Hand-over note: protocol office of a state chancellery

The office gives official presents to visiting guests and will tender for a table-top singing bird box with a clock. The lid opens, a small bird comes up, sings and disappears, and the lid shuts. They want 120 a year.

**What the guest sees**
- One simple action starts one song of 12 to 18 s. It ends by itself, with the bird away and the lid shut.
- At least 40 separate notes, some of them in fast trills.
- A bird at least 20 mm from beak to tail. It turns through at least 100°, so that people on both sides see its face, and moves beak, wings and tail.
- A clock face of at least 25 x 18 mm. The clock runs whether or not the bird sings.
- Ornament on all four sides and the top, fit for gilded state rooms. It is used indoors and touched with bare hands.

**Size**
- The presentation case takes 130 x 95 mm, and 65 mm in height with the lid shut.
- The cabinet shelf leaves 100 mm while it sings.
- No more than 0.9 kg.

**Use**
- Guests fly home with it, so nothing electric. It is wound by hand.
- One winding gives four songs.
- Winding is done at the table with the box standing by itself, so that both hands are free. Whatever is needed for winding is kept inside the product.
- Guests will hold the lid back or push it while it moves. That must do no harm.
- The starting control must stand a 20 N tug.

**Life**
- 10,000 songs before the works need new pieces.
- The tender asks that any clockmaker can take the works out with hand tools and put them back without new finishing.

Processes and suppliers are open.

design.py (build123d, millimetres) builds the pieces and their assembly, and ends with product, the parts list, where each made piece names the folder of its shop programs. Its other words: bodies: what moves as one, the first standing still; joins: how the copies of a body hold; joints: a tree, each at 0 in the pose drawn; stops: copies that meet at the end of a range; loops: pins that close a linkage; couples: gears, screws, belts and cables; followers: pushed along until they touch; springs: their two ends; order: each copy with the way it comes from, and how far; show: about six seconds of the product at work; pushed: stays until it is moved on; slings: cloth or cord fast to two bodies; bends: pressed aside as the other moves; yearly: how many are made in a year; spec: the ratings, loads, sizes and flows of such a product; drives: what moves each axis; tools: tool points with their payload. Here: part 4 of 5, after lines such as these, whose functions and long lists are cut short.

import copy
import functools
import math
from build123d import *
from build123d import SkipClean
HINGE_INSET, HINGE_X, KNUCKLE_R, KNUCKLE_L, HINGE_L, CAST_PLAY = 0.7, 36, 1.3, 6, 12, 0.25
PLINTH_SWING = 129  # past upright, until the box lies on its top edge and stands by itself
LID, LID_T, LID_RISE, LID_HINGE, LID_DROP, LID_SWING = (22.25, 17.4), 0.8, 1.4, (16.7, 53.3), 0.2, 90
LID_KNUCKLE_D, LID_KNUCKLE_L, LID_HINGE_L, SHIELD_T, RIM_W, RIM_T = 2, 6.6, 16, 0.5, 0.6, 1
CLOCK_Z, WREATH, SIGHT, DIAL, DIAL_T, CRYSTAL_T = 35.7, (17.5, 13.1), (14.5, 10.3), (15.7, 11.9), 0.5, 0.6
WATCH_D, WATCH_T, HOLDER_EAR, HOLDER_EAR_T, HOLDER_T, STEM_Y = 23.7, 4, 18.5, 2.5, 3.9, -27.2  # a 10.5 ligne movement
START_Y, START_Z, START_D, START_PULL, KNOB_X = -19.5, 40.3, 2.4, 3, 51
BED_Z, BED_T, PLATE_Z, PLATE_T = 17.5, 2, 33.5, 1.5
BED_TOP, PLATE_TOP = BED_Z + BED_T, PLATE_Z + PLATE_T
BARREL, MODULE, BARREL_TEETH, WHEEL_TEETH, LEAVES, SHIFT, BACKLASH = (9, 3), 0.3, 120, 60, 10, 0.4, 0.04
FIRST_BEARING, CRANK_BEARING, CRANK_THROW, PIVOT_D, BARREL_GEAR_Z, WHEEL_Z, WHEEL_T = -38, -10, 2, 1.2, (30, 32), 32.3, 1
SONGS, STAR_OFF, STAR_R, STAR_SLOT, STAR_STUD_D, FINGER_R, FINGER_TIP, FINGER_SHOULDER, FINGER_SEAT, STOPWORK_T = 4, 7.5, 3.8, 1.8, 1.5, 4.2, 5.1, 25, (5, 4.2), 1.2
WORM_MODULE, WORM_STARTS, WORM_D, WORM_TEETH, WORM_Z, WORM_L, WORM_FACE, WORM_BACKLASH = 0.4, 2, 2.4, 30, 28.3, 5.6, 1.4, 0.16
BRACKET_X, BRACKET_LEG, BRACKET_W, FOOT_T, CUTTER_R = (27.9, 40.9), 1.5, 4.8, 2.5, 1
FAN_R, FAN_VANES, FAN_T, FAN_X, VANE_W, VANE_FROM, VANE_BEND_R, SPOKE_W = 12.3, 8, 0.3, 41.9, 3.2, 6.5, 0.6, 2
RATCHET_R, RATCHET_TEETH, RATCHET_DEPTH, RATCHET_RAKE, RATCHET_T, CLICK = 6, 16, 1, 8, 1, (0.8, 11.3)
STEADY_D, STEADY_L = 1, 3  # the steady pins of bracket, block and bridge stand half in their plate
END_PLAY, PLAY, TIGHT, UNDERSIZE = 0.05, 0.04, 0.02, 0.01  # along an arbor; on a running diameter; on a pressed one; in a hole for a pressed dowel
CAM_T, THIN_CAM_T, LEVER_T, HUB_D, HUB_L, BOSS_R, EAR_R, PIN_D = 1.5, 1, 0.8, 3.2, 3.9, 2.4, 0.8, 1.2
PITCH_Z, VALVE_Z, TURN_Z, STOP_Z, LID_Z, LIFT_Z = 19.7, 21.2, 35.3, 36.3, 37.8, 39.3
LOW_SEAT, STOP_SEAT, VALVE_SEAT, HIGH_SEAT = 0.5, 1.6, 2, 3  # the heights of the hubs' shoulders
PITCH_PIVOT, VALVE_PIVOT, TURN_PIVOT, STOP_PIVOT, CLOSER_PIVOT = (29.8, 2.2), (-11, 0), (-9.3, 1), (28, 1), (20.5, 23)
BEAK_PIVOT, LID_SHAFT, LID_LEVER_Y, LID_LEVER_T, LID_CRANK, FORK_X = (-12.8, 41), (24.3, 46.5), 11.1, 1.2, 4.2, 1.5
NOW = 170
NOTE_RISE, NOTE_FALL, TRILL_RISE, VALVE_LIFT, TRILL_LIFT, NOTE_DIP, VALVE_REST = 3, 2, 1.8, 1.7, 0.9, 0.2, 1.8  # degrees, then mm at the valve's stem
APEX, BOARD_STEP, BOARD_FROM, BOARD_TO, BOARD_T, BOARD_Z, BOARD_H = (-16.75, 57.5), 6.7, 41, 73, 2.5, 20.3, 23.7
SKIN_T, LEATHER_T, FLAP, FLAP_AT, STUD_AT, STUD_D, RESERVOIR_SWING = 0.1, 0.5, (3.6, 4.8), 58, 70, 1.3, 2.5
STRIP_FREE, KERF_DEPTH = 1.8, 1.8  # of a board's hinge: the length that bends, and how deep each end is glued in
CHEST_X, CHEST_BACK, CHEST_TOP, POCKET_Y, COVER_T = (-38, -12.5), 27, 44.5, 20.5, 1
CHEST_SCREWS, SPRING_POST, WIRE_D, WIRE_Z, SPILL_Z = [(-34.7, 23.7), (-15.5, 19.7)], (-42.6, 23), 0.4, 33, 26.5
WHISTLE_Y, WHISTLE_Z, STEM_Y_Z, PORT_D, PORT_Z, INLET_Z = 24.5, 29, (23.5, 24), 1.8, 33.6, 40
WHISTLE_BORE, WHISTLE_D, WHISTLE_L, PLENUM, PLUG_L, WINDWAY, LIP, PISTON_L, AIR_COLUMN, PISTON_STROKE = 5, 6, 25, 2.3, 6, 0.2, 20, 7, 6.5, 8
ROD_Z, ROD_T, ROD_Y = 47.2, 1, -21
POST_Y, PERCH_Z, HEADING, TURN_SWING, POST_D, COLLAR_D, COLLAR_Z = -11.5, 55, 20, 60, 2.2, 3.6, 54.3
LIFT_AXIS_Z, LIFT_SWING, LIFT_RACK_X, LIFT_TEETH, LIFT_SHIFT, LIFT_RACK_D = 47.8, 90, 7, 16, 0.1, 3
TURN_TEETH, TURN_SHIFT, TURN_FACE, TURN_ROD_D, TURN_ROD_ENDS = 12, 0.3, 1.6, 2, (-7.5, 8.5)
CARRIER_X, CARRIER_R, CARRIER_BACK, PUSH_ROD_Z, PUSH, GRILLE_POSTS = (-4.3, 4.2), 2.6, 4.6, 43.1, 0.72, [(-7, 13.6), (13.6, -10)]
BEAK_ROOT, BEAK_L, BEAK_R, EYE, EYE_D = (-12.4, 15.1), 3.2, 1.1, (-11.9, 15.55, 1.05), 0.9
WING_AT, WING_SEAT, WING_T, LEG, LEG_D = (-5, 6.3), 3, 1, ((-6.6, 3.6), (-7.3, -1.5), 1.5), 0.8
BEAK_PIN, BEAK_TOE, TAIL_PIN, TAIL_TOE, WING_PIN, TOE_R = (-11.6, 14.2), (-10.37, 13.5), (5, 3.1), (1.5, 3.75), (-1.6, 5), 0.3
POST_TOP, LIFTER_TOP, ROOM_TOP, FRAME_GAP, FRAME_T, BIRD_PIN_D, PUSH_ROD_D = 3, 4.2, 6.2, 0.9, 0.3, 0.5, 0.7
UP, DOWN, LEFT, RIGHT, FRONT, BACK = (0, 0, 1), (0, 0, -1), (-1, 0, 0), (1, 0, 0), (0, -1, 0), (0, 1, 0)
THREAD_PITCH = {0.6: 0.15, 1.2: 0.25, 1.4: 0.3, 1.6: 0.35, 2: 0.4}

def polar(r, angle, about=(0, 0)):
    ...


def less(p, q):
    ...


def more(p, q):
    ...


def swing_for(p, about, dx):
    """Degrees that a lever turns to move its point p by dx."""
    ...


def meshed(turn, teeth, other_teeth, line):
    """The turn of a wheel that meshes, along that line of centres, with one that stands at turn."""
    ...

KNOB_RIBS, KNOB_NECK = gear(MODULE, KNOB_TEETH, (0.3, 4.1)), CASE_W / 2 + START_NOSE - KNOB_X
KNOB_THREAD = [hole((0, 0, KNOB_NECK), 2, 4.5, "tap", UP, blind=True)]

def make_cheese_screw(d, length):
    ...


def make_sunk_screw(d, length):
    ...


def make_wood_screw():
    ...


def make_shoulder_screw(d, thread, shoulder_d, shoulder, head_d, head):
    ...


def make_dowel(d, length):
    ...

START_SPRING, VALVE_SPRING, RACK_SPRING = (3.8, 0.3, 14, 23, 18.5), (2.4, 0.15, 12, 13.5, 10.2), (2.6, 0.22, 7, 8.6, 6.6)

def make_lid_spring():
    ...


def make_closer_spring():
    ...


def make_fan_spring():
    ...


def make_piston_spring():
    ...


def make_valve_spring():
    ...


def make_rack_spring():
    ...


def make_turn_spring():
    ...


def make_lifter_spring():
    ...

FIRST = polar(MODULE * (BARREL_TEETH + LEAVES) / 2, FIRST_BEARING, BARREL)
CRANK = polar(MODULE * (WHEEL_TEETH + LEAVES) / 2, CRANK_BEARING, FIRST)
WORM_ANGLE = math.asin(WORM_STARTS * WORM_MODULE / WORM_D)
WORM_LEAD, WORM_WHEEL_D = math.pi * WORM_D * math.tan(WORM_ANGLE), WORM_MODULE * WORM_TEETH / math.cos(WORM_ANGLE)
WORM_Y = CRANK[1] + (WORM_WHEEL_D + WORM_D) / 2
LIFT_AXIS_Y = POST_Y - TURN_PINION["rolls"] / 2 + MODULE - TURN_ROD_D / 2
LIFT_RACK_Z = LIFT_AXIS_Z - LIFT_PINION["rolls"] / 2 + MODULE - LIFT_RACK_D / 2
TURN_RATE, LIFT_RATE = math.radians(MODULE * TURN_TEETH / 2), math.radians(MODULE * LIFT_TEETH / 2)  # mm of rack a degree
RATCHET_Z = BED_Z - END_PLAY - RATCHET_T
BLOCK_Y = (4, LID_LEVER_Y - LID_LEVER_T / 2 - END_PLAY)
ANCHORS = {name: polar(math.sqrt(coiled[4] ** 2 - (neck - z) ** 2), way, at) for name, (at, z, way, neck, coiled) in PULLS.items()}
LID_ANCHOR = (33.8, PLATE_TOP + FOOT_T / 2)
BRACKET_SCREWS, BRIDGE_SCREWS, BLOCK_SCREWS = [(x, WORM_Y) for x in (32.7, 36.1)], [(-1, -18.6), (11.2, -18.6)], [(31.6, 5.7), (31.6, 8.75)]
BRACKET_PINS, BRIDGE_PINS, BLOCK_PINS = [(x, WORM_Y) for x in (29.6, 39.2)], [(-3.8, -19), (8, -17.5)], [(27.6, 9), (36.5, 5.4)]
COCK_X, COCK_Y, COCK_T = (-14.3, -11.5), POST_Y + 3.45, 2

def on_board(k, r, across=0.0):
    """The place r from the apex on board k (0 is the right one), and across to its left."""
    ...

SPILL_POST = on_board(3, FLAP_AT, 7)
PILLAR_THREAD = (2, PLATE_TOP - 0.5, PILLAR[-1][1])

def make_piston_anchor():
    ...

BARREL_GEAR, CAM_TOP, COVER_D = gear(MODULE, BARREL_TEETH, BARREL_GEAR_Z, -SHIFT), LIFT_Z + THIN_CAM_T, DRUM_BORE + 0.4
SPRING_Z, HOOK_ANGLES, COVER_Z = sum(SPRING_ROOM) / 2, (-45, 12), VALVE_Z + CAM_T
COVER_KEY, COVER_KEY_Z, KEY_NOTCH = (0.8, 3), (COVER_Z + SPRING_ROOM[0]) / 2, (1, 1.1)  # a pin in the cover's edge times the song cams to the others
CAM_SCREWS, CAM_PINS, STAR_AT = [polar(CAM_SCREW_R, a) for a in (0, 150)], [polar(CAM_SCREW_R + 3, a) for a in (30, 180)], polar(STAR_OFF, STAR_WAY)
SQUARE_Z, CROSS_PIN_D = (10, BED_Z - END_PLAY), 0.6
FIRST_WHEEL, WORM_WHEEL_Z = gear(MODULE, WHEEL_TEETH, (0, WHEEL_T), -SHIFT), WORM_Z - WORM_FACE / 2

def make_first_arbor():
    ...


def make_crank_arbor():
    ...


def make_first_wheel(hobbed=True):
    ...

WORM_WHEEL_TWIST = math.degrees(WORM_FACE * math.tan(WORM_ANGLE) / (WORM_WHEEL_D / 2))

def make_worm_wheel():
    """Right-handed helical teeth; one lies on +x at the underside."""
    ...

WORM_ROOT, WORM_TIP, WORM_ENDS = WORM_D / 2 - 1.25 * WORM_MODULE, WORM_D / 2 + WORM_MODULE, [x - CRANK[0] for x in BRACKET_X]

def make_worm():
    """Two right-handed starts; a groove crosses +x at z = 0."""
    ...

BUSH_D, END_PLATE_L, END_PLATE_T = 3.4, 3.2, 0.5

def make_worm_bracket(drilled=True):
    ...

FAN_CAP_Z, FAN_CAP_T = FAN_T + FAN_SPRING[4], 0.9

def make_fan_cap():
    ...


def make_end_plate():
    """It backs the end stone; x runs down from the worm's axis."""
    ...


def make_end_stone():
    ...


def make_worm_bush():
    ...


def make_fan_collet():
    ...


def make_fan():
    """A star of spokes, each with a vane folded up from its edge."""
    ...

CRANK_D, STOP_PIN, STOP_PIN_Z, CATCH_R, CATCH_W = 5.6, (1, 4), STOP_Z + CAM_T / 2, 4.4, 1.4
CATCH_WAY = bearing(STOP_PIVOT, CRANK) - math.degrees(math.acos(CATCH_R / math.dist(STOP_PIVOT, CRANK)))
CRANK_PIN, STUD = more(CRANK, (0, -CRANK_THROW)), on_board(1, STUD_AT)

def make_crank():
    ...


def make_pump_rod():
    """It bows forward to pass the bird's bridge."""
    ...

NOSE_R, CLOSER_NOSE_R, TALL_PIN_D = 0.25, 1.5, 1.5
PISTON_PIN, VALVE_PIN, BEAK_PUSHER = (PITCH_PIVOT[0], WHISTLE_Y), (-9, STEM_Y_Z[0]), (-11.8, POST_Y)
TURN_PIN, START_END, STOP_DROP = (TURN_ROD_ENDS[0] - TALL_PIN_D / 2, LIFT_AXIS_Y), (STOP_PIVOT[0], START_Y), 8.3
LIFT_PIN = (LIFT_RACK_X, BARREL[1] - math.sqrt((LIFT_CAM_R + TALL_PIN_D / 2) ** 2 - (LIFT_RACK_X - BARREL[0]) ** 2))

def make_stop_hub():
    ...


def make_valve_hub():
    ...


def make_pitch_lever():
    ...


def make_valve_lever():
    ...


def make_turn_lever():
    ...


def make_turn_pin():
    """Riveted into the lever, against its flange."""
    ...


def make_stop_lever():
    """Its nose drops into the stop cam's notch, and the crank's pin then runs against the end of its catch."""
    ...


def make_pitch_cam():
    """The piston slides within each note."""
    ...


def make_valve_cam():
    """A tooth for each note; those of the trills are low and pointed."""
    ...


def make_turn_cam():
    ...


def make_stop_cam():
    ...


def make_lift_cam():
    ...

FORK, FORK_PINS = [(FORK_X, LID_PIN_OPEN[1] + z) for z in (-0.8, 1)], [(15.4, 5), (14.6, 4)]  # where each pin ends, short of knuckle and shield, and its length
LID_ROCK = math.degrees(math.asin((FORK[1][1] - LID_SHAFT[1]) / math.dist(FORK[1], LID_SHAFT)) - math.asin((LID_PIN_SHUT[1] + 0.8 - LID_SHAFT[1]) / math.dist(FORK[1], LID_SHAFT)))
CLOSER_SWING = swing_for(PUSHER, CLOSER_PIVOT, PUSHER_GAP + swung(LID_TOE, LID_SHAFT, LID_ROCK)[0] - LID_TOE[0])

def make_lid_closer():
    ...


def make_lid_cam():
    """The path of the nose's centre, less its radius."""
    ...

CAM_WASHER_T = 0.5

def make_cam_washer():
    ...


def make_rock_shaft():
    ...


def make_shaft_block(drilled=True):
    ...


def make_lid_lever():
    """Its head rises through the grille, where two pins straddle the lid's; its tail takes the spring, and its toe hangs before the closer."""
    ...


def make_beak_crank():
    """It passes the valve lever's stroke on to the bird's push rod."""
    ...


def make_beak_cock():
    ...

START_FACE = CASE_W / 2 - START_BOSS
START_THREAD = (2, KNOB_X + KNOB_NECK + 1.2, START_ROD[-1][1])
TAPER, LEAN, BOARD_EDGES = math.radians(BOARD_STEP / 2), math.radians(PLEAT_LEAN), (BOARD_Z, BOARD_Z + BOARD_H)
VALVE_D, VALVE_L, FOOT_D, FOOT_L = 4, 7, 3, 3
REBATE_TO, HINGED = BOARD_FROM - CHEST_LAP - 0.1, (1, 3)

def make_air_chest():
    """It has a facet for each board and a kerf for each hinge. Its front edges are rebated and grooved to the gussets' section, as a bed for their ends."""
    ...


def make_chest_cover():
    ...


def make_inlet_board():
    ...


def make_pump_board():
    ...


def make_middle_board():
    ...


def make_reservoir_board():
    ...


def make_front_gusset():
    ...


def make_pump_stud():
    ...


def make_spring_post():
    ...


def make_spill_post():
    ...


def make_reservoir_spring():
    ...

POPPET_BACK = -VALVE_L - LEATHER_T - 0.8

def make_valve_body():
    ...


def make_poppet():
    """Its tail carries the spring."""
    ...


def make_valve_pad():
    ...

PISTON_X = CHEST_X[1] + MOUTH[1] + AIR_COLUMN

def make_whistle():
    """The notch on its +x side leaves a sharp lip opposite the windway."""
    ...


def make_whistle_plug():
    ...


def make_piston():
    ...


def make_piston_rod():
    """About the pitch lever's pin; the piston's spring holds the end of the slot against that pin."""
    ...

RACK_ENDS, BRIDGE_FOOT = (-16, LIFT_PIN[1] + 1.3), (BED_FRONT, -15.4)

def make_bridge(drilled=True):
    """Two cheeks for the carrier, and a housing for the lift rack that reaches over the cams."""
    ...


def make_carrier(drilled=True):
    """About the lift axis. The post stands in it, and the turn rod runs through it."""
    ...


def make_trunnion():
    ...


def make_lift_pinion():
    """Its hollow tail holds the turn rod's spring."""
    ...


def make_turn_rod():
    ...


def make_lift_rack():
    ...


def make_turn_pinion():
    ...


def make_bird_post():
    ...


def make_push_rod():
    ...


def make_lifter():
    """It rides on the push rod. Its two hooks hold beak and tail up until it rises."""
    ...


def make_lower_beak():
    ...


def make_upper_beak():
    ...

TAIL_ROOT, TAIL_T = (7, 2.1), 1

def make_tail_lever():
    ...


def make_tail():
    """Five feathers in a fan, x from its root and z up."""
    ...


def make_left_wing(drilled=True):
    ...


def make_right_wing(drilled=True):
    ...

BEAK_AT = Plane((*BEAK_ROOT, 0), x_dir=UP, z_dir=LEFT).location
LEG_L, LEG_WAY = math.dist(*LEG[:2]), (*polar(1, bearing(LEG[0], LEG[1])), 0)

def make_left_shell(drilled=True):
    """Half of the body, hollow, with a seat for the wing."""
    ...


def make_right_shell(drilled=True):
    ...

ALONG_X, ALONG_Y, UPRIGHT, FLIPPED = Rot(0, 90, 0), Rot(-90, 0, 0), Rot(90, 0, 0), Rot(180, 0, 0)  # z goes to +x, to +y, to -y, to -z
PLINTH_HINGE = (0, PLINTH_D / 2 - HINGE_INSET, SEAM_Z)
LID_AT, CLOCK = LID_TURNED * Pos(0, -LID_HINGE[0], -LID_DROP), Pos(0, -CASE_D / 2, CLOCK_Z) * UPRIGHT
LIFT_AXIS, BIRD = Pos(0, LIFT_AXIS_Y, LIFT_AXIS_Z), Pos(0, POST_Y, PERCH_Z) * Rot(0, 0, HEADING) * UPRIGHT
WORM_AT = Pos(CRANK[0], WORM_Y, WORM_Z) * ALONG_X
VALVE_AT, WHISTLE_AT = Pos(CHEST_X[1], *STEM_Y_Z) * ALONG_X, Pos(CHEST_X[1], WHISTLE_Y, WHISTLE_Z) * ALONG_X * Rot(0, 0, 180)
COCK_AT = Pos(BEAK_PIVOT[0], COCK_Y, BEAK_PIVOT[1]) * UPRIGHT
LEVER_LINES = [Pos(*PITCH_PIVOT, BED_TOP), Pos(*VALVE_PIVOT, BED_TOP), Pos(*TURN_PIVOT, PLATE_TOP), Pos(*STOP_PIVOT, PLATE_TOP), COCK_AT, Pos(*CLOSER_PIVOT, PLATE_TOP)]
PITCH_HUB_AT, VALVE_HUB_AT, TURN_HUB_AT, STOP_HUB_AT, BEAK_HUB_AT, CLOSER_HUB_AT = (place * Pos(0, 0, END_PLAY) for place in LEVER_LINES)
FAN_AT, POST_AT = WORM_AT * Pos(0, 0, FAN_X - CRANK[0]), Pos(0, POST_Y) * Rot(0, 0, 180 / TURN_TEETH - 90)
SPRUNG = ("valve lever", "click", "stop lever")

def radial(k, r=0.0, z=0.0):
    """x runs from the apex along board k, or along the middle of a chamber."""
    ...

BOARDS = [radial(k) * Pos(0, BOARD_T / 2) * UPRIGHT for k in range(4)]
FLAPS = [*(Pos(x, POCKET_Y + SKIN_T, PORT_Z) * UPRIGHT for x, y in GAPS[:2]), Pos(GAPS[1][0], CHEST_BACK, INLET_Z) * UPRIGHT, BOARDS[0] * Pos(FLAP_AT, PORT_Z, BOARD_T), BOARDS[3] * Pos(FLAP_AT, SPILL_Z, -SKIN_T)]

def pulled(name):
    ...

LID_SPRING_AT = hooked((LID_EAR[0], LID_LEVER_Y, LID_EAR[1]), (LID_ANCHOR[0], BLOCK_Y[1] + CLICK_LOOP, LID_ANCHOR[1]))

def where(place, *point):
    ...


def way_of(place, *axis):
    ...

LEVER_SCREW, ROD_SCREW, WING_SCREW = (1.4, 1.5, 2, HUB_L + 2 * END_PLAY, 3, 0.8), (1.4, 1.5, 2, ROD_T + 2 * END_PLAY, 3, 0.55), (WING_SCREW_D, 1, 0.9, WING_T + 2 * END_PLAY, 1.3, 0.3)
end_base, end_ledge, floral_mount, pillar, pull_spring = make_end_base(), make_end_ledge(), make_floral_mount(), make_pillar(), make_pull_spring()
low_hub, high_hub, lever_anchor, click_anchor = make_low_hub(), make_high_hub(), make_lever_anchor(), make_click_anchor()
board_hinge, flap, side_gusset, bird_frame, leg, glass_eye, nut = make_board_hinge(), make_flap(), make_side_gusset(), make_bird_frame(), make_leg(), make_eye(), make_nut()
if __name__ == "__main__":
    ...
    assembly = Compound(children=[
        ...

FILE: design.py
        Pos(*FIRST) * Rot(0, 0, meshed(0, BARREL_TEETH, LEAVES, FIRST_BEARING)) * make_first_arbor(),  # First arbor-1
        Pos(*FIRST, WHEEL_Z) * make_first_wheel(),  # First wheel-1
        Pos(*CRANK) * Rot(0, 0, meshed(0, WHEEL_TEETH, LEAVES, CRANK_BEARING)) * make_crank_arbor(),  # Crank arbor-1

        Pos(*CRANK, WORM_WHEEL_Z) * Rot(0, 0, 90 - WORM_WHEEL_TWIST / 2) * make_worm_wheel(),  # Worm wheel-1
        WORM_AT * Rot(0, 0, -90) * make_worm(),  # Worm-1
        Pos(0, WORM_Y, BED_TOP) * make_worm_bracket(),  # Worm bracket-1
        WORM_AT * Pos(0, 0, WORM_ENDS[0]) * make_end_stone(),  # End stone-1
        WORM_AT * Pos(0, 0, WORM_ENDS[1] - BRACKET_LEG) * make_worm_bush(),  # Worm bush-1
        WORM_AT * Pos(0, 0, WORM_ENDS[0] - END_PLATE_T) * make_end_plate(),  # End plate-1
        WORM_AT * Pos(END_PLATE_L, 0, WORM_ENDS[0] - END_PLATE_T) * FLIPPED * make_cheese_screw(1.4, 2),  # End plate screw-1
        FAN_AT * make_fan_collet(),  # Fan collet-1
        FAN_AT * make_fan(),  # Fan-1
        FAN_AT * Pos(0, 0, FAN_T) * make_fan_spring(),  # Fan spring-1
        FAN_AT * Pos(0, 0, FAN_CAP_Z) * make_fan_cap(),  # Fan cap-1
        *[Pos(*at, BED_Z) * FLIPPED * make_cheese_screw(1.4, 4) for at in BRACKET_SCREWS],  # Foot screw
        *[Pos(*at, PLATE_TOP + FOOT_T) * make_cheese_screw(1.4, 4) for at in BRIDGE_SCREWS + BLOCK_SCREWS],  # Foot screw
        *[Pos(*at, z - STEADY_L / 2) * make_dowel(STEADY_D, STEADY_L) for places, z in ((BRACKET_PINS, BED_TOP), (BRIDGE_PINS + BLOCK_PINS, PLATE_TOP)) for at in places],  # Steady pin
        Pos(*CRANK) * make_crank(),  # Crank-1
        Pos(*polar(0.92, CATCH_WAY, CRANK), STOP_PIN_Z) * Rot(0, 0, CATCH_WAY) * ALONG_X * make_dowel(*STOP_PIN),  # Stop pin-1
        Pos(*CRANK_PIN, ROD_Z + END_PLAY) * make_pump_rod(),  # Pump rod-1
        *[place * make_shoulder_screw(*ROD_SCREW) for place in (Pos(*CRANK_PIN, ROD_Z), Pos(*STUD, ROD_Z), Pos(*CLICK, BED_Z) * FLIPPED)],  # Short shoulder screw

        Pos(*BARREL, PITCH_Z) * make_pitch_cam(),  # Pitch cam-1
        Pos(*BARREL, VALVE_Z) * make_valve_cam(),  # Valve cam-1
        *[Pos(*more(BARREL, at), PITCH_Z + 0.075) * FLIPPED * make_sunk_screw(1.2, 4) for at in CAM_SCREWS],  # Song cam screw
        Pos(*BARREL, TURN_Z) * make_turn_cam(),  # Turn cam-1
        Pos(*BARREL, STOP_Z) * make_stop_cam(),  # Stop cam-1
        Pos(*BARREL, LID_Z) * make_lid_cam(),  # Lid cam-1
        Pos(*BARREL, LIFT_Z) * make_lift_cam(),  # Lift cam-1
        Pos(*BARREL, CAM_TOP) * make_cam_washer(),  # Cam washer-1
        Pos(*BARREL, CAM_TOP + CAM_WASHER_T) * make_cheese_screw(2, 3),  # Cam screw-1
        PITCH_HUB_AT * Pos(0, 0, LOW_SEAT) * make_pitch_lever(),  # Pitch lever-1
        VALVE_HUB_AT * Pos(0, 0, VALVE_SEAT) * make_valve_lever(),  # Valve lever-1
        TURN_HUB_AT * Pos(0, 0, LOW_SEAT) * make_turn_lever(),  # Turn lever-1
        STOP_HUB_AT * Pos(0, 0, STOP_SEAT) * make_stop_lever(),  # Stop lever-1
        BEAK_HUB_AT * Pos(0, 0, HIGH_SEAT) * make_beak_crank(),  # Beak crank-1
        CLOSER_HUB_AT * Pos(0, 0, HIGH_SEAT) * make_lid_closer(),  # Lid closer-1
        COCK_AT * Pos(0, 0, -COCK_T) * make_beak_cock(),  # Beak cock-1
        *[place * low_hub for place in (PITCH_HUB_AT, TURN_HUB_AT)],  # Low hub
        VALVE_HUB_AT * make_valve_hub(),  # Valve hub-1
        STOP_HUB_AT * make_stop_hub(),  # Stop hub-1
        *[place * high_hub for place in (BEAK_HUB_AT, CLOSER_HUB_AT)],  # High hub
        *[place * make_shoulder_screw(*LEVER_SCREW) for place in LEVER_LINES],  # Lever screw
        PITCH_HUB_AT * Pos(*less(PISTON_PIN, PITCH_PIVOT), LOW_SEAT) * make_dowel(PIN_D, 10),  # Piston pin-1
        *[VALVE_HUB_AT * Pos(*less(at, VALVE_PIVOT), VALVE_SEAT) * make_dowel(PIN_D, 4) for at in (VALVE_PIN, BEAK_PUSHER)],  # Valve lever pin
        TURN_HUB_AT * Pos(*less(TURN_PIN, TURN_PIVOT), LOW_SEAT) * make_turn_pin(),  # Turn pin-1
        *[place * pull_spring for place in map(pulled, SPRUNG)],  # Pull spring
        LID_SPRING_AT * make_lid_spring(),  # Lid spring-1
        pulled("lid closer") * make_closer_spring(),  # Closer spring-1
        pulled("piston") * make_piston_spring(),  # Piston spring-1
        *[Pos(*ANCHORS[name], z) * lever_anchor for name, z in (("valve lever", BED_TOP), ("stop lever", PLATE_TOP), ("lid closer", PLATE_TOP))],  # Lever anchor
        Pos(*ANCHORS["click"], BED_Z) * FLIPPED * click_anchor,  # Click anchor-1
        Pos(LID_ANCHOR[0], BLOCK_Y[1], LID_ANCHOR[1]) * ALONG_Y * click_anchor,  # Click anchor-2
        Pos(*ANCHORS["piston"], BED_TOP) * make_piston_anchor(),  # Piston anchor-1
        Pos(0, 0, PLATE_TOP) * make_shaft_block(),  # Shaft block-1
        Pos(LID_SHAFT[0], 0, LID_SHAFT[1]) * UPRIGHT * make_rock_shaft(),  # Rock shaft-1
        Pos(LID_SHAFT[0], LID_LEVER_Y + LID_LEVER_T / 2, LID_SHAFT[1]) * UPRIGHT * make_lid_lever(),  # Lid lever-1
        Pos(FORK_X, FORK_PINS[0][0], FORK[0][1]) * UPRIGHT * make_dowel(0.8, FORK_PINS[0][1]),  # Lower fork pin-1
        Pos(FORK_X, FORK_PINS[1][0], FORK[1][1]) * UPRIGHT * make_dowel(0.8, FORK_PINS[1][1]),  # Upper fork pin-1

        Pos(0, 0, 0) * make_air_chest(),  # Air chest-1
        Pos(0, CHEST_BACK + COVER_T, 0) * UPRIGHT * make_chest_cover(),  # Chest cover-1
        *[Pos(*at, BED_Z + 0.05) * FLIPPED * make_wood_screw() for at in CHEST_SCREWS],  # Chest screw
        BOARDS[0] * make_inlet_board(),  # Inlet board-1
        BOARDS[1] * make_pump_board(),  # Pump board-1
        BOARDS[2] * make_middle_board(),  # Middle board-1
        BOARDS[3] * make_reservoir_board(),  # Reservoir board-1
        *[BOARDS[k] * Pos(0, 0, (BOARD_T - LEATHER_T) / 2) * board_hinge for k in HINGED],  # Board hinge
        *[place * flap for place in FLAPS],  # Flap
        *[radial(1.5, 0, z) * turn * side_gusset for z, turn in zip(BOARD_EDGES, (FLIPPED, Rot()))],  # Side gusset
        radial(1.5, 0, BOARD_EDGES[1]) * make_front_gusset(),  # Front gusset-1
        Pos(*STUD) * make_pump_stud(),  # Pump stud-1
        Pos(*SPRING_POST) * make_spring_post(),  # Spring post-1
        Pos(*SPRING_POST, WIRE_Z) * Rot(0, 0, -90) * make_reservoir_spring(),  # Reservoir spring-1
        Pos(*SPILL_POST) * Rot(0, 0, -3 * BOARD_STEP) * make_spill_post(),  # Spill post-1
        Pos(*on_board(3, FLAP_AT, 7.2), SPILL_Z) * Rot(0, 0, -3 * BOARD_STEP) * ALONG_X * make_dowel(0.8, 8),  # Spill pin-1
        VALVE_AT * make_valve_body(),  # Valve body-1
        VALVE_AT * make_poppet(),  # Poppet-1
        VALVE_AT * Pos(0, 0, -VALVE_L - LEATHER_T) * make_valve_pad(),  # Valve pad-1
        VALVE_AT * Pos(0, 0, POPPET_BACK - VALVE_SPRING[4]) * make_valve_spring(),  # Valve spring-1
        WHISTLE_AT * make_whistle(),  # Whistle-1
        WHISTLE_AT * Pos(0, 0, PLENUM) * make_whistle_plug(),  # Whistle plug-1
        WHISTLE_AT * Pos(0, 0, PISTON_X - CHEST_X[1]) * make_piston(),  # Piston-1
        Pos(*PISTON_PIN, WHISTLE_Z - LEVER_T / 2) * make_piston_rod(),  # Piston rod-1

        Pos(0, 0, 0) * make_bridge(),  # Bridge-1
        LIFT_AXIS * make_carrier(),  # Carrier-1
        LIFT_AXIS * ALONG_X * make_trunnion(),  # Trunnion-1
        LIFT_AXIS * ALONG_X * Rot(0, 0, 180 / LIFT_TEETH) * make_lift_pinion(),  # Lift pinion-1
        LIFT_AXIS * ALONG_X * Rot(0, 0, 90) * make_turn_rod(),  # Turn rod-1
        LIFT_AXIS * ALONG_X * Pos(0, 0, TURN_ROD_ENDS[1]) * make_turn_spring(),  # Turn spring-1
        Pos(LIFT_RACK_X, LIFT_AXIS_Y, LIFT_RACK_Z) * ALONG_Y * Rot(0, 0, -90) * make_lift_rack(),  # Lift rack-1
        Pos(*LIFT_PIN, LIFT_Z + 0.2) * make_dowel(TALL_PIN_D, 6),  # Lift pin-1
        Pos(LIFT_RACK_X, RACK_ENDS[0], LIFT_RACK_Z) * UPRIGHT * make_rack_spring(),  # Rack spring-1
        POST_AT * Pos(0, 0, LIFT_AXIS_Z - TURN_FACE / 2) * make_turn_pinion(),  # Turn pinion-1
        POST_AT * make_bird_post(),  # Bird post-1
        Pos(0, POST_Y, PUSH_ROD_Z) * make_push_rod(),  # Push rod-1
        BIRD * Pos(0, 0, -LEVER_T / 2) * make_lifter(),  # Lifter-1
        BIRD * Pos(0, LIFTER_TOP) * ALONG_Y * make_lifter_spring(),  # Lifter spring-1
        BIRD * Pos(*WING_PIN, -3.5) * make_dowel(BIRD_PIN_D, 7),  # Wing pin-1
        *[BIRD * Pos(0, 0, z) * bird_frame for z in (FRAME_GAP / 2, -FRAME_GAP / 2 - FRAME_T)],  # Bird frame
        *[BIRD * Pos(*at, -0.75) * make_dowel(BIRD_PIN_D, 1.5) for at in (BEAK_PIN, TAIL_PIN)],  # Frame pin
        BIRD * Pos(*BEAK_PIN, -LEVER_T / 2) * make_lower_beak(),  # Lower beak-1
        BIRD * BEAK_AT * make_upper_beak(),  # Upper beak-1
        BIRD * Pos(*TAIL_PIN, -LEVER_T / 2) * make_tail_lever(),  # Tail lever-1
        BIRD * Pos(*TAIL_ROOT) * ALONG_Y * make_tail(),  # Tail-1
        BIRD * make_left_shell(),  # Left shell-1
        BIRD * make_right_shell(),  # Right shell-1
        BIRD * Pos(0, 0, WING_SEAT + END_PLAY) * make_left_wing(),  # Left wing-1
        BIRD * Pos(0, 0, -WING_SEAT - END_PLAY) * make_right_wing(),  # Right wing-1
        *[BIRD * Pos(*WING_AT, side * WING_SEAT) * turn * make_shoulder_screw(*WING_SCREW) for side, turn in ((1, Rot()), (-1, FLIPPED))],  # Wing screw
        *[BIRD * Pos(*EYE[:2], side * EYE[2]) * glass_eye for side in (1, -1)],  # Eye
        *[BIRD * Plane((*LEG[1], side * LEG[2]), z_dir=LEG_WAY).location * leg for side in (1, -1)],  # Leg
    ])


# ================================================================ the product
CAST, BRASS, SHEET, STEEL, STRIP = "brass CC754S", "brass C360", "brass C260", "steel C45", "spring steel"
WATCH = "watch movement 10.5 ligne: spring motor, lever escapement and 12:1 gearbox"
PLUMAGE = "#1f4a22 paint"
MADE = {(CAST, "gold"): "Front base, End base, Back base, Front ledge, End ledge, Back ledge, Front wall, Right wall, Back wall, Left wall, Top panel, Floral mount, Lid bezel, Grille, Clock wreath",
        (SHEET, "gold"): "Floor, Underside plate, Key bow",
        (BRASS, "gold"): "Start knob, Bird post, Key pipe",
        ("copper", "#12a5c8 paint"): "Lid",  # its colour is fired enamel
        (SHEET, "#403a38 paint"): "Lid rim, Lid shield, Lid knuckle, Lid arm, Lid lever",
        (SHEET, "#f1eee6 silver"): "Dial",
        (STRIP, "#4a2420 paint"): "Hour hand, Minute hand",
        (SHEET, "brass"): "Bedplate, Top plate, First wheel, Pump rod, Pitch cam, Valve cam, Turn cam, Stop cam, Lid cam, Lift cam, Cam washer, Beak cock, Piston rod, Bird frame",
        (BRASS, "brass"): "Watch holder, Pillar, Long grille post, Short grille post, Barrel, Barrel cover, Worm wheel, Worm bracket, Worm bush, Fan collet, Fan cap, Crank, Shaft block, Pump stud, Spring post, Spill post, Valve body, Poppet, "
                          "Low hub, Stop hub, Valve hub, High hub, Whistle, Whistle plug, Piston, Carrier, Turn pinion, Start rod",
        (CAST, "brass"): "Bridge",
        ("phosphor bronze", "bronze"): "Fan",
        (STEEL, "steel"): "Barrel arbor, Arbor hook, First arbor, Crank arbor, Worm, Rock shaft, Trunnion, Lift pinion, Turn rod, Lift rack, Lever anchor, Click anchor, Piston anchor",
        ("cold-heading steel C10C", "steel"): "Barrel hook, Turn pin",  # soft enough to be riveted over cold
        (STRIP, "steel"): "Ratchet, Click, Stop finger, Star wheel, End plate, Pitch lever, Valve lever, Turn lever, Stop lever, Lid closer, Beak crank, Lifter, Tail lever, Push rod, "
                          "Pull spring, Lid spring, Closer spring, Fan spring, Piston spring, Start spring, Valve spring, Rack spring, Turn spring, Lifter spring, Reservoir spring",
        ("maple", "maple"): "Air chest, Chest cover, Inlet board, Pump board, Middle board, Reservoir board",
        ("rubber", "#d9c9a8 plastic"): "Sole",
        ("leather", "#efe8d8 leather"): "Board hinge, Flap, Side gusset, Front gusset, Valve pad, Watch pad",
        (CAST, PLUMAGE): "Left shell, Right shell, Left wing, Right wing, Tail",
        (SHEET, "#d9c9a8 paint"): "Lower beak",
        (BRASS, "#d9c9a8 paint"): "Upper beak",
        (SHEET, "#6b5b40 paint"): "Leg"}
DOWELS = {"Plinth hinge pin": (PIN_D, HINGE_L), "Lid pin": (0.8, 5), "Lid hinge pin": (0.8, LID_HINGE_L // 2), "Cover key": COVER_KEY, "Song cam pin": (PIN_D, 4), "Star stud": (STAR_STUD_D, 4), "Ratchet pin": (CROSS_PIN_D, 5), "Piston pin": (PIN_D, 10), "Valve lever pin": (PIN_D, 4),
          "Steady pin": (STEADY_D, STEADY_L), "Stop pin": STOP_PIN, "Lower fork pin": (0.8, FORK_PINS[0][1]), "Upper fork pin": (0.8, FORK_PINS[1][1]), "Spill pin": (0.8, 8), "Lift pin": (TALL_PIN_D, 6),
          "Wing pin": (BIRD_PIN_D, 7), "Frame pin": (BIRD_PIN_D, 1.5)}  # these two lie below the standard's sizes, and are cut from pivot wire


def bought_screw(kind, d, length, finish="steel", head=0.0):
    return {"bought": f"{kind} M{d} x {length}", "material": "brass" if finish == "gold" else "steel", "finish": finish, "threads": [{"male": True, "d": d, "pitch": THREAD_PITCH[d], "from": [0, 0, -head], "to": [0, 0, -length]}]}


def thread(d, start, end, male=True):
    return [{"male": male, "d": d, "pitch": THREAD_PITCH[d], "from": [0, 0, start], "to": [0, 0, end]}]


PIECES = {name: {"folder": name.lower().replace(" ", "_"), "material": material, "finish": finish} for (material, finish), names in MADE.items() for name in names.split(", ")}
PIECES.update({name: {"bought": f"ISO2338 {d}x{length}"} for name, (d, length) in DOWELS.items()})
PIECES.update({
    "Underside screw": bought_screw("slotted cheese head screw", 1.6, 2.5, "gold"), "Holder screw": bought_screw("slotted cheese head screw", 1.6, 5), "Foot screw": bought_screw("slotted cheese head screw", 1.4, 4),
    "Cam screw": bought_screw("slotted cheese head screw", 2, 3), "Movement screw": bought_screw("slotted countersunk screw", 1.6, 4, head=0.8), "Song cam screw": bought_screw("slotted raised countersunk screw", 1.2, 4, head=0.6),
    "Case screw": bought_screw("slotted raised countersunk screw", 1.2, 3, "gold", 0.6), "Grille screw": bought_screw("slotted raised countersunk screw", 1.2, 3, "gold", 0.6),
    "Lever screw": bought_screw("slotted shoulder screw 2 x 4,", *LEVER_SCREW[:2]), "Short shoulder screw": bought_screw("slotted shoulder screw 2 x 1.1,", *ROD_SCREW[:2]), "Wing screw": bought_screw("watchmaker's shoulder screw", *WING_SCREW[:2], "blackened steel"),
    "End plate screw": bought_screw("slotted cheese head screw", 1.4, 2), "Chest screw": {"bought": "WOOD 1.6x6"}, "Pillar nut": {"bought": "ISO4032 M2"},
    "Mainspring": {"bought": "hole-end clock mainspring 6.5 x 0.32 x 1180, 0.21 N m", "material": STRIP, "finish": "blackened steel", "flexible": True},
    "Crystal": {"bought": "watch glass, ground to an oval of 29.5 x 21.1 x 0.6", "material": "glass", "finish": "clear"},
    "End stone": {"bought": "ruby cap jewel 1.6 x 0.5", "material": "glass", "finish": "#a01830 plastic"},
    "Eye": {"bought": "glass bead 0.9", "material": "glass", "finish": "black plastic"},
    "Watch": {"bought": WATCH, "material": "brass", "finish": "nickel", "grams": 9}, "Hour wheel": {"bought": WATCH, "material": "brass"}, "Cannon pinion": {"bought": WATCH, "material": "steel"}, "Crown": {"bought": WATCH, "material": "steel", "finish": "gold"}})
PIECES["Barrel hook"]["set"] = PIECES["Turn pin"]["set"] = True
PIECES["Pillar"]["threads"], PIECES["Start rod"]["threads"], PIECES["Start knob"]["threads"] = thread(*PILLAR_THREAD), thread(*START_THREAD), thread(2, KNOB_NECK, KNOB_NECK + KNOB_THREAD[0]["depth"], False)


def copies(text):
    """Copies by name: 'Hub 2' is the second hub, 'Hub 1 4' the first four, and a bare name the only one."""
    found = []
    for item in text.split(", "):
        name, numbers = item.rstrip("0123456789 "), [int(word) for word in item.split() if word.isdigit()] or [1]
        found += [f"{name}-{k}" for k in range(numbers[0], numbers[-1] + 1)]
    return found


# Springs, gussets and leather hinges span two bodies, and stand here under one of them
BODIES = {
    "base": "Front base, End base 1 2, Back base, Floor, Sole 1 4, Plinth hinge pin 1 2, Key pipe, Key bow",
    "case": "Front ledge, End ledge 1 2, Back ledge, Underside plate, Underside screw 1 4, Movement screw 1 4, Front wall, Right wall, Back wall, Left wall, Top panel, Case screw 1 4, Floral mount 1 2, Lid bezel, Grille, Grille screw 1 2, "
            "Lid hinge pin 1 2, Clock wreath, Crystal, Dial, Watch, Watch pad, Watch holder, Holder screw 1 2, Start spring, Bedplate, Top plate, Pillar 1 4, Pillar nut 1 4, Long grille post, Short grille post, Worm bracket, End stone, Worm bush, Foot screw 1 6, "
            "End plate, End plate screw, Steady pin 1 6, Closer spring, "
            "Short shoulder screw 3, Beak cock, Lever screw 1 6, Pull spring 1 3, Lid spring, Piston spring, Lever anchor 1 3, Click anchor 1 2, Piston anchor, Shaft block, Air chest, Chest cover, Chest screw 1 2, Inlet board, Middle board, Board hinge 1 2, Flap 1 4, "
            "Side gusset 1 2, Front gusset, Spring post, Reservoir spring, Spill post, Spill pin, Valve body, Valve spring, Whistle, Whistle plug, Bridge, Rack spring",
    "lid": "Lid, Lid rim, Lid shield, Lid knuckle, Lid arm, Lid pin",
    "hour hand": "Hour hand, Hour wheel", "minute hand": "Minute hand, Cannon pinion", "crown": "Crown", "start rod": "Start rod, Start knob",
    "arbor": "Barrel arbor, Arbor hook, Stop finger, Ratchet, Ratchet pin", "click": "Click", "star wheel": "Star wheel",
    "barrel": "Barrel, Barrel cover, Cover key, Song cam pin 1 2, Star stud, Mainspring, Barrel hook, Pitch cam, Valve cam, Song cam screw 1 2, Turn cam, Stop cam, Lid cam, Lift cam, Cam washer, Cam screw",
    "first wheel": "First arbor, First wheel", "crank": "Crank arbor, Worm wheel, Crank, Stop pin, Short shoulder screw 1", "governor": "Worm, Fan collet, Fan, Fan spring, Fan cap",
    "pump rod": "Pump rod", "pump": "Pump board, Pump stud, Short shoulder screw 2", "reservoir": "Reservoir board, Flap 5",
    "pitch lever": "Pitch lever, Low hub 1, Piston pin", "piston": "Piston, Piston rod", "valve lever": "Valve lever, Valve hub, Valve lever pin 1 2", "valve": "Poppet, Valve pad",
    "turn lever": "Turn lever, Low hub 2, Turn pin", "stop lever": "Stop lever, Stop hub", "beak crank": "Beak crank, High hub 1", "lid closer": "Lid closer, High hub 2", "lid lever": "Lid lever, Rock shaft, Lower fork pin, Upper fork pin",
    "lift rack": "Lift rack, Lift pin", "carrier": "Carrier, Trunnion, Lift pinion, Turn spring", "turn rod": "Turn rod",
    "bird": "Bird post, Turn pinion, Bird frame 1 2, Frame pin 1 2, Lifter spring, Left shell, Right shell, Upper beak, Eye 1 2, Leg 1 2, Wing screw 1 2",
    "lifter": "Push rod, Lifter, Wing pin", "beak": "Lower beak", "tail": "Tail lever, Tail", "left wing": "Left wing", "right wing": "Right wing"}

# Each join as (one copy, the copies that it is joined to).
JOINS = {
    # Case and key are hard-soldered before they are gilt. The lid takes enamelling solder, which melts at 870 C, and is then fired at 750 C. Movement and bird are soft-soldered
    "solder": [("Front base", "End base 1 2, Floor"), ("Back base", "End base 1 2, Floor"), ("Front ledge", "End ledge 1 2, Front wall"), ("Back ledge", "End ledge 1 2, Back wall"), ("Right wall", "End ledge 1, Front wall, Back wall"),
               ("Left wall", "End ledge 2, Front wall, Back wall"), ("Front wall", "Clock wreath"), ("Top panel", "Floral mount 1 2, Lid bezel"), ("Lid rim", "Lid"), ("Lid shield", "Lid, Lid arm"), ("Lid knuckle", "Lid, Lid arm"), ("Key pipe", "Key bow"),
               ("Top plate", "Beak cock"), ("Spring post", "Reservoir spring"),
               ("Piston", "Piston rod"), ("Bird post", "Bird frame 1 2"), ("Lifter", "Push rod"), ("Tail lever", "Tail")],
    "press": [("Back base", "Plinth hinge pin 1 2"), ("Lid bezel", "Lid hinge pin 1 2"), ("Lid arm", "Lid pin"), ("Hour wheel", "Hour hand"), ("Cannon pinion", "Minute hand"),
              ("Bedplate", "Pillar 1 4, Spring post, Spill post, Lever anchor 1, Click anchor 1, Piston anchor, Steady pin 1 2"), ("Top plate", "Long grille post, Lever anchor 2 3, Steady pin 3 6"), ("Bridge", "Short grille post"), ("Barrel", "Barrel cover"),
              ("Barrel cover", "Cover key, Song cam pin 1 2, Star stud"), ("Fan collet", "Fan cap"), ("Crank", "Stop pin"), ("Shaft block", "Click anchor 2"),
              ("Low hub 1", "Pitch lever"), ("Valve hub", "Valve lever"), ("Low hub 2", "Turn lever"), ("Stop hub", "Stop lever"), ("High hub 1", "Beak crank"), ("High hub 2", "Lid closer"),
              ("Barrel arbor", "Arbor hook, Ratchet pin"), ("First arbor", "First wheel"), ("Crank arbor", "Worm wheel, Crank"), ("Worm bracket", "Worm bush"), ("Worm", "Fan collet"), ("Pitch lever", "Piston pin"),
              ("Valve lever", "Valve lever pin 1 2"), ("Lid lever", "Lower fork pin, Upper fork pin"), ("Rock shaft", "Lid lever"), ("Spill post", "Spill pin"),
              ("Carrier", "Trunnion, Lift pinion"), ("Lift rack", "Lift pin"), ("Bird post", "Turn pinion"), ("Lifter", "Wing pin"), ("Bird frame 1", "Frame pin 1 2"), ("Bird frame 2", "Frame pin 1 2")],
    "stake": [("Barrel hook", "Barrel"), ("Turn pin", "Turn lever")],
    # Wood and leather take fish glue; glass, brass and the four locked threads take shellac; the rubber soles take contact adhesive
    "glue": [("Floor", "Sole 1 4"), ("Clock wreath", "Crystal"), ("Air chest", "Chest cover, Inlet board, Middle board, Board hinge 1 2, Flap 1 2, Valve body, Whistle"), ("Chest cover", "Flap 3"), ("Inlet board", "Flap 4"),
             ("Pump board", "Board hinge 1, Pump stud"), ("Reservoir board", "Board hinge 2, Flap 5"), ("Poppet", "Valve pad"), ("Air chest", "Side gusset 1 2"), ("Front gusset", "Side gusset 1 2"),
             *((f"{name} board", "Side gusset 1 2, Front gusset") for name in ("Inlet", "Pump", "Middle", "Reservoir")), ("Whistle", "Whistle plug"),
             ("Start rod", "Start knob"), ("Crank", "Short shoulder screw 1"), ("Pump stud", "Short shoulder screw 2"), ("Barrel", "Cam screw"),
             ("Left shell", "Right shell, Bird frame 1, Upper beak, Eye 1, Leg 1"), ("Right shell", "Bird frame 2, Eye 2, Leg 2")],
    "rests": [("Key pipe", "Floor")]}


def joint(name, kind, on, moves, at, axis, span=None, **words):
    return {"name": name, "type": kind, "on": on, "moves": moves, "at": list(at), "axis": list(axis), **({"range": [round(end, 3) for end in span]} if span else {}), **words}


def hinge(name, at, axis, span=None, on="case", **words):
    return joint(name, "hinge", on, name, at, axis, span, **words)


def slide(name, at, axis, span, on="case", **words):
    return joint(name, "slide", on, name, at, axis, span, **words)


def swings(pin, pivot, *pushes):
    """A lever's range for those pushes of its pin, with a little to spare."""
    ends = sorted(swing_for(pin, pivot, push) for push in pushes)
    return ends[0] - 0.1, ends[1] + 0.1


ACROSS, FORWARD, TURN_TRAVEL = way_of(BIRD, 0, 0, 1), way_of(BIRD, -1, 0, 0), [(side * TURN_SWING - HEADING) * TURN_RATE for side in (-1, 1)]
JOINTS = [
    joint("plinth", "hinge", "base", "case", PLINTH_HINGE, LEFT, (0, PLINTH_SWING), holds_by="hand", after={"barrel": 360 - NOW}),  # it is tilted between songs; the stopwork ends a full winding with the lid shut
    hinge("lid", (0, *LID_HINGE), RIGHT, (0, LID_SWING)),
    hinge("minute hand", where(CLOCK, 0, 0, 0), BACK), hinge("hour hand", where(CLOCK, 0, 0, 0), BACK),
    hinge("crown", (0, STEM_Y, CLOCK_Z - WATCH_D / 2 + 2), UP),  # it winds the watch, and pulls down 0.5 mm to set the hands
    slide("start rod", (START_FACE + 2, START_Y, START_Z), RIGHT, (0, START_PULL)),
    joint("winding", "hinge", "case", "arbor", (*BARREL, BED_Z + 1), UP, holds_by=copies("Click, Ratchet")), hinge("click", (*CLICK, RATCHET_Z + 0.5), UP, (-8, 0.2)),
    hinge("barrel", (*BARREL, PLATE_Z + 0.7), UP), hinge("first wheel", (*FIRST, WHEEL_Z), UP), hinge("crank", (*CRANK, PLATE_Z + 0.7), UP), hinge("governor", (CRANK[0], WORM_Y, WORM_Z), RIGHT),
    hinge("star wheel", (*more(BARREL, STAR_AT), VALVE_Z + CAM_T / 2), UP, on="barrel"),
    hinge("pump", (*on_board(1, BOARD_FROM + STRIP_FREE / 2), PORT_Z), UP, (-4.4, 4.4), flexes="Board hinge-1"), hinge("pump rod", (*STUD, ROD_Z + ROD_T / 2), UP, (-12, 12), on="pump"),
    hinge("reservoir", (*on_board(3, BOARD_FROM + STRIP_FREE / 2), PORT_Z), UP, (-RESERVOIR_SWING, RESERVOIR_SWING), flexes="Board hinge-2", holds_by="load"),
    hinge("pitch lever", (*PITCH_PIVOT, BED_TOP + 2), UP, swings(PISTON_PIN, PITCH_PIVOT, -PISTON_STROKE / 2, PISTON_STROKE / 2)),
    slide("piston", (PISTON_X + 2, WHISTLE_Y, WHISTLE_Z), RIGHT, (-PISTON_STROKE / 2 - 0.1, PISTON_STROKE / 2 + 0.1)),
    hinge("valve lever", (*VALVE_PIVOT, BED_TOP + 2), UP, swings(VALVE_PIN, VALVE_PIVOT, -VALVE_LIFT, VALVE_REST)),

    slide("valve", (CHEST_X[1] - 1, *STEM_Y_Z), LEFT, (0, VALVE_LIFT + 0.1)),
    hinge("beak crank", (BEAK_PIVOT[0], POST_Y + 1, BEAK_PIVOT[1]), FRONT, (-3.3, 3.5)),
    hinge("turn lever", (*TURN_PIVOT, PLATE_TOP + 2), UP, swings(TURN_PIN, TURN_PIVOT, *TURN_TRAVEL)),
    hinge("stop lever", (*STOP_PIVOT, PLATE_TOP + 2), UP, (-STOP_DROP, 0.2)),  # in its notch it catches the crank's pin, and so holds the whole train
    hinge("lid closer", (*CLOSER_PIVOT, PLATE_TOP + 2), UP, (-0.1, CLOSER_SWING - 0.5)),
    hinge("lid lever", (LID_SHAFT[0], sum(BLOCK_Y) / 2, LID_SHAFT[1]), FRONT, (0, LID_ROCK + 0.1)),
    slide("lift rack", (LIFT_RACK_X, LIFT_AXIS_Y, LIFT_RACK_Z), FRONT, (0, LIFT_SWING * LIFT_RATE)),
    joint("bird lift", "hinge", "case", "carrier", (0, LIFT_AXIS_Y, LIFT_AXIS_Z), LEFT, (0, LIFT_SWING)),
    slide("turn rod", (0, LIFT_AXIS_Y, LIFT_AXIS_Z), RIGHT, TURN_TRAVEL, on="carrier"),
    joint("bird turn", "hinge", "carrier", "bird", (0, POST_Y, LIFT_AXIS_Z), UP, (-TURN_SWING - HEADING, TURN_SWING - HEADING)),
    slide("lifter", (0, POST_Y, LIFT_AXIS_Z), UP, (0, PUSH + 0.03), on="bird"),
    hinge("beak", where(BIRD, *BEAK_PIN, 0), ACROSS, (0, 36), on="bird"), hinge("tail", where(BIRD, *TAIL_PIN, 0), ACROSS, (-13, 0), on="bird"),
    hinge("left wing", where(BIRD, *WING_AT, WING_SEAT + 0.5), ACROSS, (0, 13), on="bird"), hinge("right wing", where(BIRD, *WING_AT, -WING_SEAT - 0.5), ACROSS, (0, 13), on="bird")]


def couple(follows, drive, ratio, between, **words):
    return {"follows": follows, "drive": drive, "ratio": ratio, "between": copies(between), **words}


def follower(name, between, toward):
    return {"joint": name, "between": copies(between), "toward": toward}


def spring(name, place, length, first, second):
    return {"copy": copies(name)[0], "from": [first, where(place, 0, 0, 0)], "to": [second, where(place, 0, 0, length)]}


def put(names, way=UP, travel=25, **words):
    return {"put": [names] if names.startswith("@") else copies(names), **({"from": list(way), "travel": travel} if way and not words.keys() & {"path", "in_place"} else {}), **words}


def group(name, first, *steps):
    return {"group": name, "steps": [put(first, None), *steps]}


def scaled(way, by):
    return [c * by for c in way]


LEFTWARD = [(*polar(1, 180 - k * BOARD_STEP), 0) for k in range(4)]
OUTWARD = [(*polar(1, -90 - k * BOARD_STEP / 2), 0) for k in range(7)]
BELLOWS = group(
    "bellows", "Air chest", put("Flap 1 2", BACK), group("valve", "Poppet", put("Valve pad", RIGHT), put("Valve body", RIGHT), put("Valve spring", LEFT)), put("@valve", RIGHT, 30),
    group("chest cover", "Chest cover", put("Flap 3", FRONT)), put("@chest cover", BACK), put("Board hinge 1", OUTWARD[2]), put("Board hinge 2", OUTWARD[6]), group("inlet board", "Inlet board", put("Flap 4", LEFT)), put("@inlet board", OUTWARD[0]),
    put("Pump board", OUTWARD[2]), put("Middle board", OUTWARD[4]), group("reservoir board", "Reservoir board", put("Flap 5", RIGHT)), put("@reservoir board", OUTWARD[6]),
    put("Side gusset 1", DOWN), put("Side gusset 2"), put("Front gusset", OUTWARD[3]), put("Pump stud"),
    put("Whistle", RIGHT), put("Whistle plug", RIGHT, 30), group("piston", "Piston", put("Piston rod", RIGHT)), put("@piston", RIGHT))
BARREL_GROUP = group(
    "barrel", "Barrel", put("Barrel hook", path=[[*polar(-3, HOOK_ANGLES[1]), 0], [0, 0, -15]]), group("arbor", "Barrel arbor", put("Arbor hook", (*polar(1, HOOK_ANGLES[0]), 0))), put("@arbor", DOWN), put("Mainspring", in_place="wound"),
    group("cover", "Barrel cover", put("Cover key", LEFT), put("Song cam pin 1 2, Star stud", DOWN)), put("@cover", DOWN), put("Stop finger", DOWN), put("Star wheel", DOWN), put("Valve cam", DOWN), put("Pitch cam", DOWN), put("Song cam screw 1 2", DOWN))
# A fork behind the worm's thread takes the load while the collet is pressed on; the end stone goes in after that.
GOVERNOR = group(
    "governor", "Worm bracket", put("Worm", RIGHT), put("Worm bush", RIGHT), group("fan", "Fan collet", put("Fan", RIGHT), put("Fan spring", RIGHT), put("Fan cap", RIGHT)), put("@fan", RIGHT),
    put("End stone", LEFT), put("End plate", LEFT), put("End plate screw", LEFT))
BIRD_GROUP = group(
    "bird", "Bird post", put("Bird frame 2"), put("Frame pin 1 2", ACROSS), group("lifter", "Lifter", put("Push rod", DOWN)), put("@lifter"), put("Lower beak", ACROSS), group("tail", "Tail lever", put("Tail", scaled(FORWARD, -1))), put("@tail", ACROSS),
    put("Bird frame 1", ACROSS), put("Lifter spring", ACROSS), put("Wing pin", ACROSS), put("Right shell", scaled(ACROSS, -1)), put("Upper beak", ACROSS), put("Left shell", ACROSS),
    put("Eye 1, Left wing", ACROSS), put("Eye 2, Right wing", scaled(ACROSS, -1)), put("Wing screw 1", ACROSS), put("Wing screw 2", scaled(ACROSS, -1)), put("Leg 1 2", scaled(way_of(BIRD, *LEG_WAY), -1), 6))
BRIDGE_GROUP = group(
    "bridge", "Bridge", put("Short grille post"), put("Rack spring", BACK), group("lift rack", "Lift rack", put("Lift pin", DOWN)), put("@lift rack", BACK), put("Carrier"), put("Trunnion", LEFT),
    put("Lift pinion", path=[[3.5, 0, 0], [0, 0, 20]]), put("Turn spring", LEFT), put("Turn rod", LEFT), put("Turn pinion", BACK))
MOVEMENT = group(
    "movement", "Bedplate", put("Pillar 1 4, Spill post, Lever anchor 1, Piston anchor, Steady pin 1 2"), put("Click anchor 1", DOWN), GOVERNOR, put("@governor"), put("Foot screw 1 2", DOWN),
    BARREL_GROUP, put("@barrel", UP, 35), group("valve lever", "Valve lever", put("Valve hub", DOWN), put("Valve lever pin 1 2")), put("@valve lever", path=[[-2.5, 0, 0], [0, 0, 30]]),
    group("pitch lever", "Pitch lever", put("Low hub 1", DOWN), put("Piston pin")), put("@pitch lever", path=[[3.5, 0, 0], [0, 0, 30]]), put("Lever screw 1 2"), put("Pull spring 1"),
    BELLOWS, put("@bellows", UP, 30), put("Chest screw 1 2", DOWN), put("Piston spring"), put("Spill pin", LEFTWARD[3]), group("spring post", "Spring post", put("Reservoir spring", FRONT)), put("@spring post"),
    group("crank arbor", "Crank arbor", put("Worm wheel", DOWN)), put("@crank arbor", lead=math.pi * WORM_WHEEL_D / math.tan(WORM_ANGLE), at=[*CRANK, WORM_Z]), group("first wheel", "First arbor", put("First wheel")), put("@first wheel"),
    group("top plate", "Top plate", put("Beak cock"), put("Long grille post, Lever anchor 2 3, Steady pin 3 6")), put("@top plate"), put("Pillar nut 1 4"),
    put("Ratchet", DOWN), put("Ratchet pin", RIGHT), put("Click", DOWN), put("Short shoulder screw 3", DOWN), put("Pull spring 2", DOWN),
    put("Turn cam"), put("Stop cam"), group("turn lever", "Turn lever", put("Low hub 2", DOWN), put("Turn pin")), put("@turn lever"), group("stop lever", "Stop lever", put("Stop hub", DOWN)), put("@stop lever"), put("Lever screw 3 4"),
    put("Lid cam"), group("lid closer", "Lid closer", put("High hub 2", DOWN)), put("@lid closer"), put("Lever screw 6"), put("Closer spring"),
    put("Lift cam"), put("Cam washer"), put("Cam screw"), group("beak crank", "Beak crank", put("High hub 1", BACK)), put("@beak crank"), put("Lever screw 5", FRONT),
    group("lid lever", "Shaft block", put("Click anchor 2", BACK), put("Rock shaft", FRONT), put("Lid lever", BACK), put("Lower fork pin", BACK)), put("@lid lever"), put("Foot screw 5"), put("Foot screw 6"), put("Pull spring 3"), put("Lid spring", RIGHT),
    BRIDGE_GROUP, put("@bridge"), put("Foot screw 3 4"), group("crank", "Crank", put("Stop pin", (*polar(1, CATCH_WAY), 0))), put("@crank"))
# The bird is pressed into its pinion on the bench, and lies folded while grille and top go on; here it comes in upright after them
CASE = group(
    "case", "Front ledge", put("End ledge 1", RIGHT), put("End ledge 2", LEFT), put("Back ledge", BACK), put("Front wall"), put("Right wall"), put("Left wall"), put("Back wall"), put("Clock wreath", FRONT), put("Crystal", FRONT),
    group("watch", "Watch, Hour wheel, Cannon pinion, Crown", put("Dial", FRONT), put("Hour hand", FRONT), put("Minute hand", FRONT)), put("@watch", path=[[0, 12, 0], [0, 0, 50]]), group("holder", "Watch holder", put("Watch pad", FRONT)), put("@holder", path=[[0, 12, 0], [0, 0, 40]]), put("Holder screw 1 2"),
    MOVEMENT, put("@movement", UP, 45), put("Movement screw 1 4", DOWN), group("start rod", "Start rod", put("Start spring", RIGHT, 30)), put("@start rod", path=[[-9.9, 0, 0], [0, 0, 25]]), put("Start knob", RIGHT),
    put("Pump rod"), put("Short shoulder screw 1 2"), put("Underside plate", DOWN), put("Underside screw 1 4", DOWN),
    put("Grille", UP, 30), put("Grille screw 1 2"), group("top", "Top panel", put("Floral mount 1 2, Lid bezel")), put("@top", UP, 30), put("Case screw 1 2", FRONT), put("Case screw 3 4", BACK), BIRD_GROUP, put("@bird"),
    group("lid", "Lid", put("Lid rim", FRONT), put("Lid knuckle", DOWN), put("Lid shield", FRONT), put("Lid arm", FRONT), put("Lid pin", RIGHT)), put("@lid", path=[[0, 0, 0.35], [0, 0, 30]]), put("Lid hinge pin 1", LEFT), put("Lid hinge pin 2", RIGHT),
    put("Upper fork pin", path=[[0, -4.5, 0], [0, 0, 35]]))

product = {
    "name": "Singing bird box with clock", "yearly": 120, "pieces": PIECES,
    "bodies": {name: copies(text) for name, text in BODIES.items()},
    "joins": [[copies(one)[0], other, kind] for kind, pairs in JOINS.items() for one, others in pairs for other in copies(others)],
    "joints": JOINTS,
    "stops": [{"joint": "plinth", "at": 0, "between": copies("Front ledge, Front base")}, {"joint": "plinth", "at": PLINTH_SWING, "between": copies("Back ledge, Back base")},
              {"joint": "lid", "at": 0, "between": copies("Lid, Lid bezel")}, {"joint": "lid", "at": LID_SWING, "between": copies("Lid rim, Lid bezel")}, {"joint": "valve", "at": 0, "between": copies("Valve pad, Valve body")},
              {"joint": "start rod", "at": 0, "between": copies("Start knob, Right wall")}, {"joint": "start rod", "at": START_PULL, "between": copies("Start rod, Right wall")}],
    "loops": [{"between": ["pump rod", "crank"], "at": [*CRANK_PIN, ROD_Z + ROD_T / 2], "axis": UP}],
    "couples": [couple("first wheel", "barrel", -BARREL_TEETH / LEAVES, "First arbor, Barrel"), couple("crank", "first wheel", -WHEEL_TEETH / LEAVES, "Crank arbor, First wheel"), couple("governor", "crank", WORM_TEETH / WORM_STARTS, "Worm, Worm wheel"),
                couple("bird lift", "lift rack", 1 / LIFT_RATE, "Lift pinion, Lift rack"), couple("bird turn", "turn rod", 1 / TURN_RATE, "Turn pinion, Turn rod"),
                couple("hour hand", "minute hand", 1 / 12, "Hour wheel, Cannon pinion", unit=True)],
    # For its first few degrees the upper fork pin draws the lid; from there its weight keeps it on the lower one
    "followers": [follower("click", "Click, Ratchet", 1), follower("pitch lever", "Pitch lever, Pitch cam", 1), follower("valve lever", "Valve lever, Valve cam", -1), follower("valve", "Poppet, Valve lever pin 1", -1),
                  follower("beak crank", "Beak crank, Valve lever pin 2", -1), follower("stop lever", "Stop lever, Stop cam, Start rod", -1), follower("lid closer", "Lid closer, Lid cam", 1),
                  follower("lid lever", "Lid lever, Lid closer", -1), follower("lid", "Lid pin, Lower fork pin", 1), {"joint": "star wheel", "between": copies("Star wheel, Stop finger"), "pushed": True},
                  follower("lift rack", "Lift pin, Lift cam", -1), follower("turn lever", "Turn lever, Turn cam", -1), follower("turn rod", "Turn rod, Turn pin", -1), follower("lifter", "Push rod, Beak crank", -1),
                  follower("left wing", "Left wing, Wing pin", -1), follower("right wing", "Right wing, Wing pin", -1), follower("beak", "Lower beak, Lifter", 1), follower("tail", "Tail lever, Lifter", -1),
                  follower("piston", "Piston rod, Piston pin", -1)],
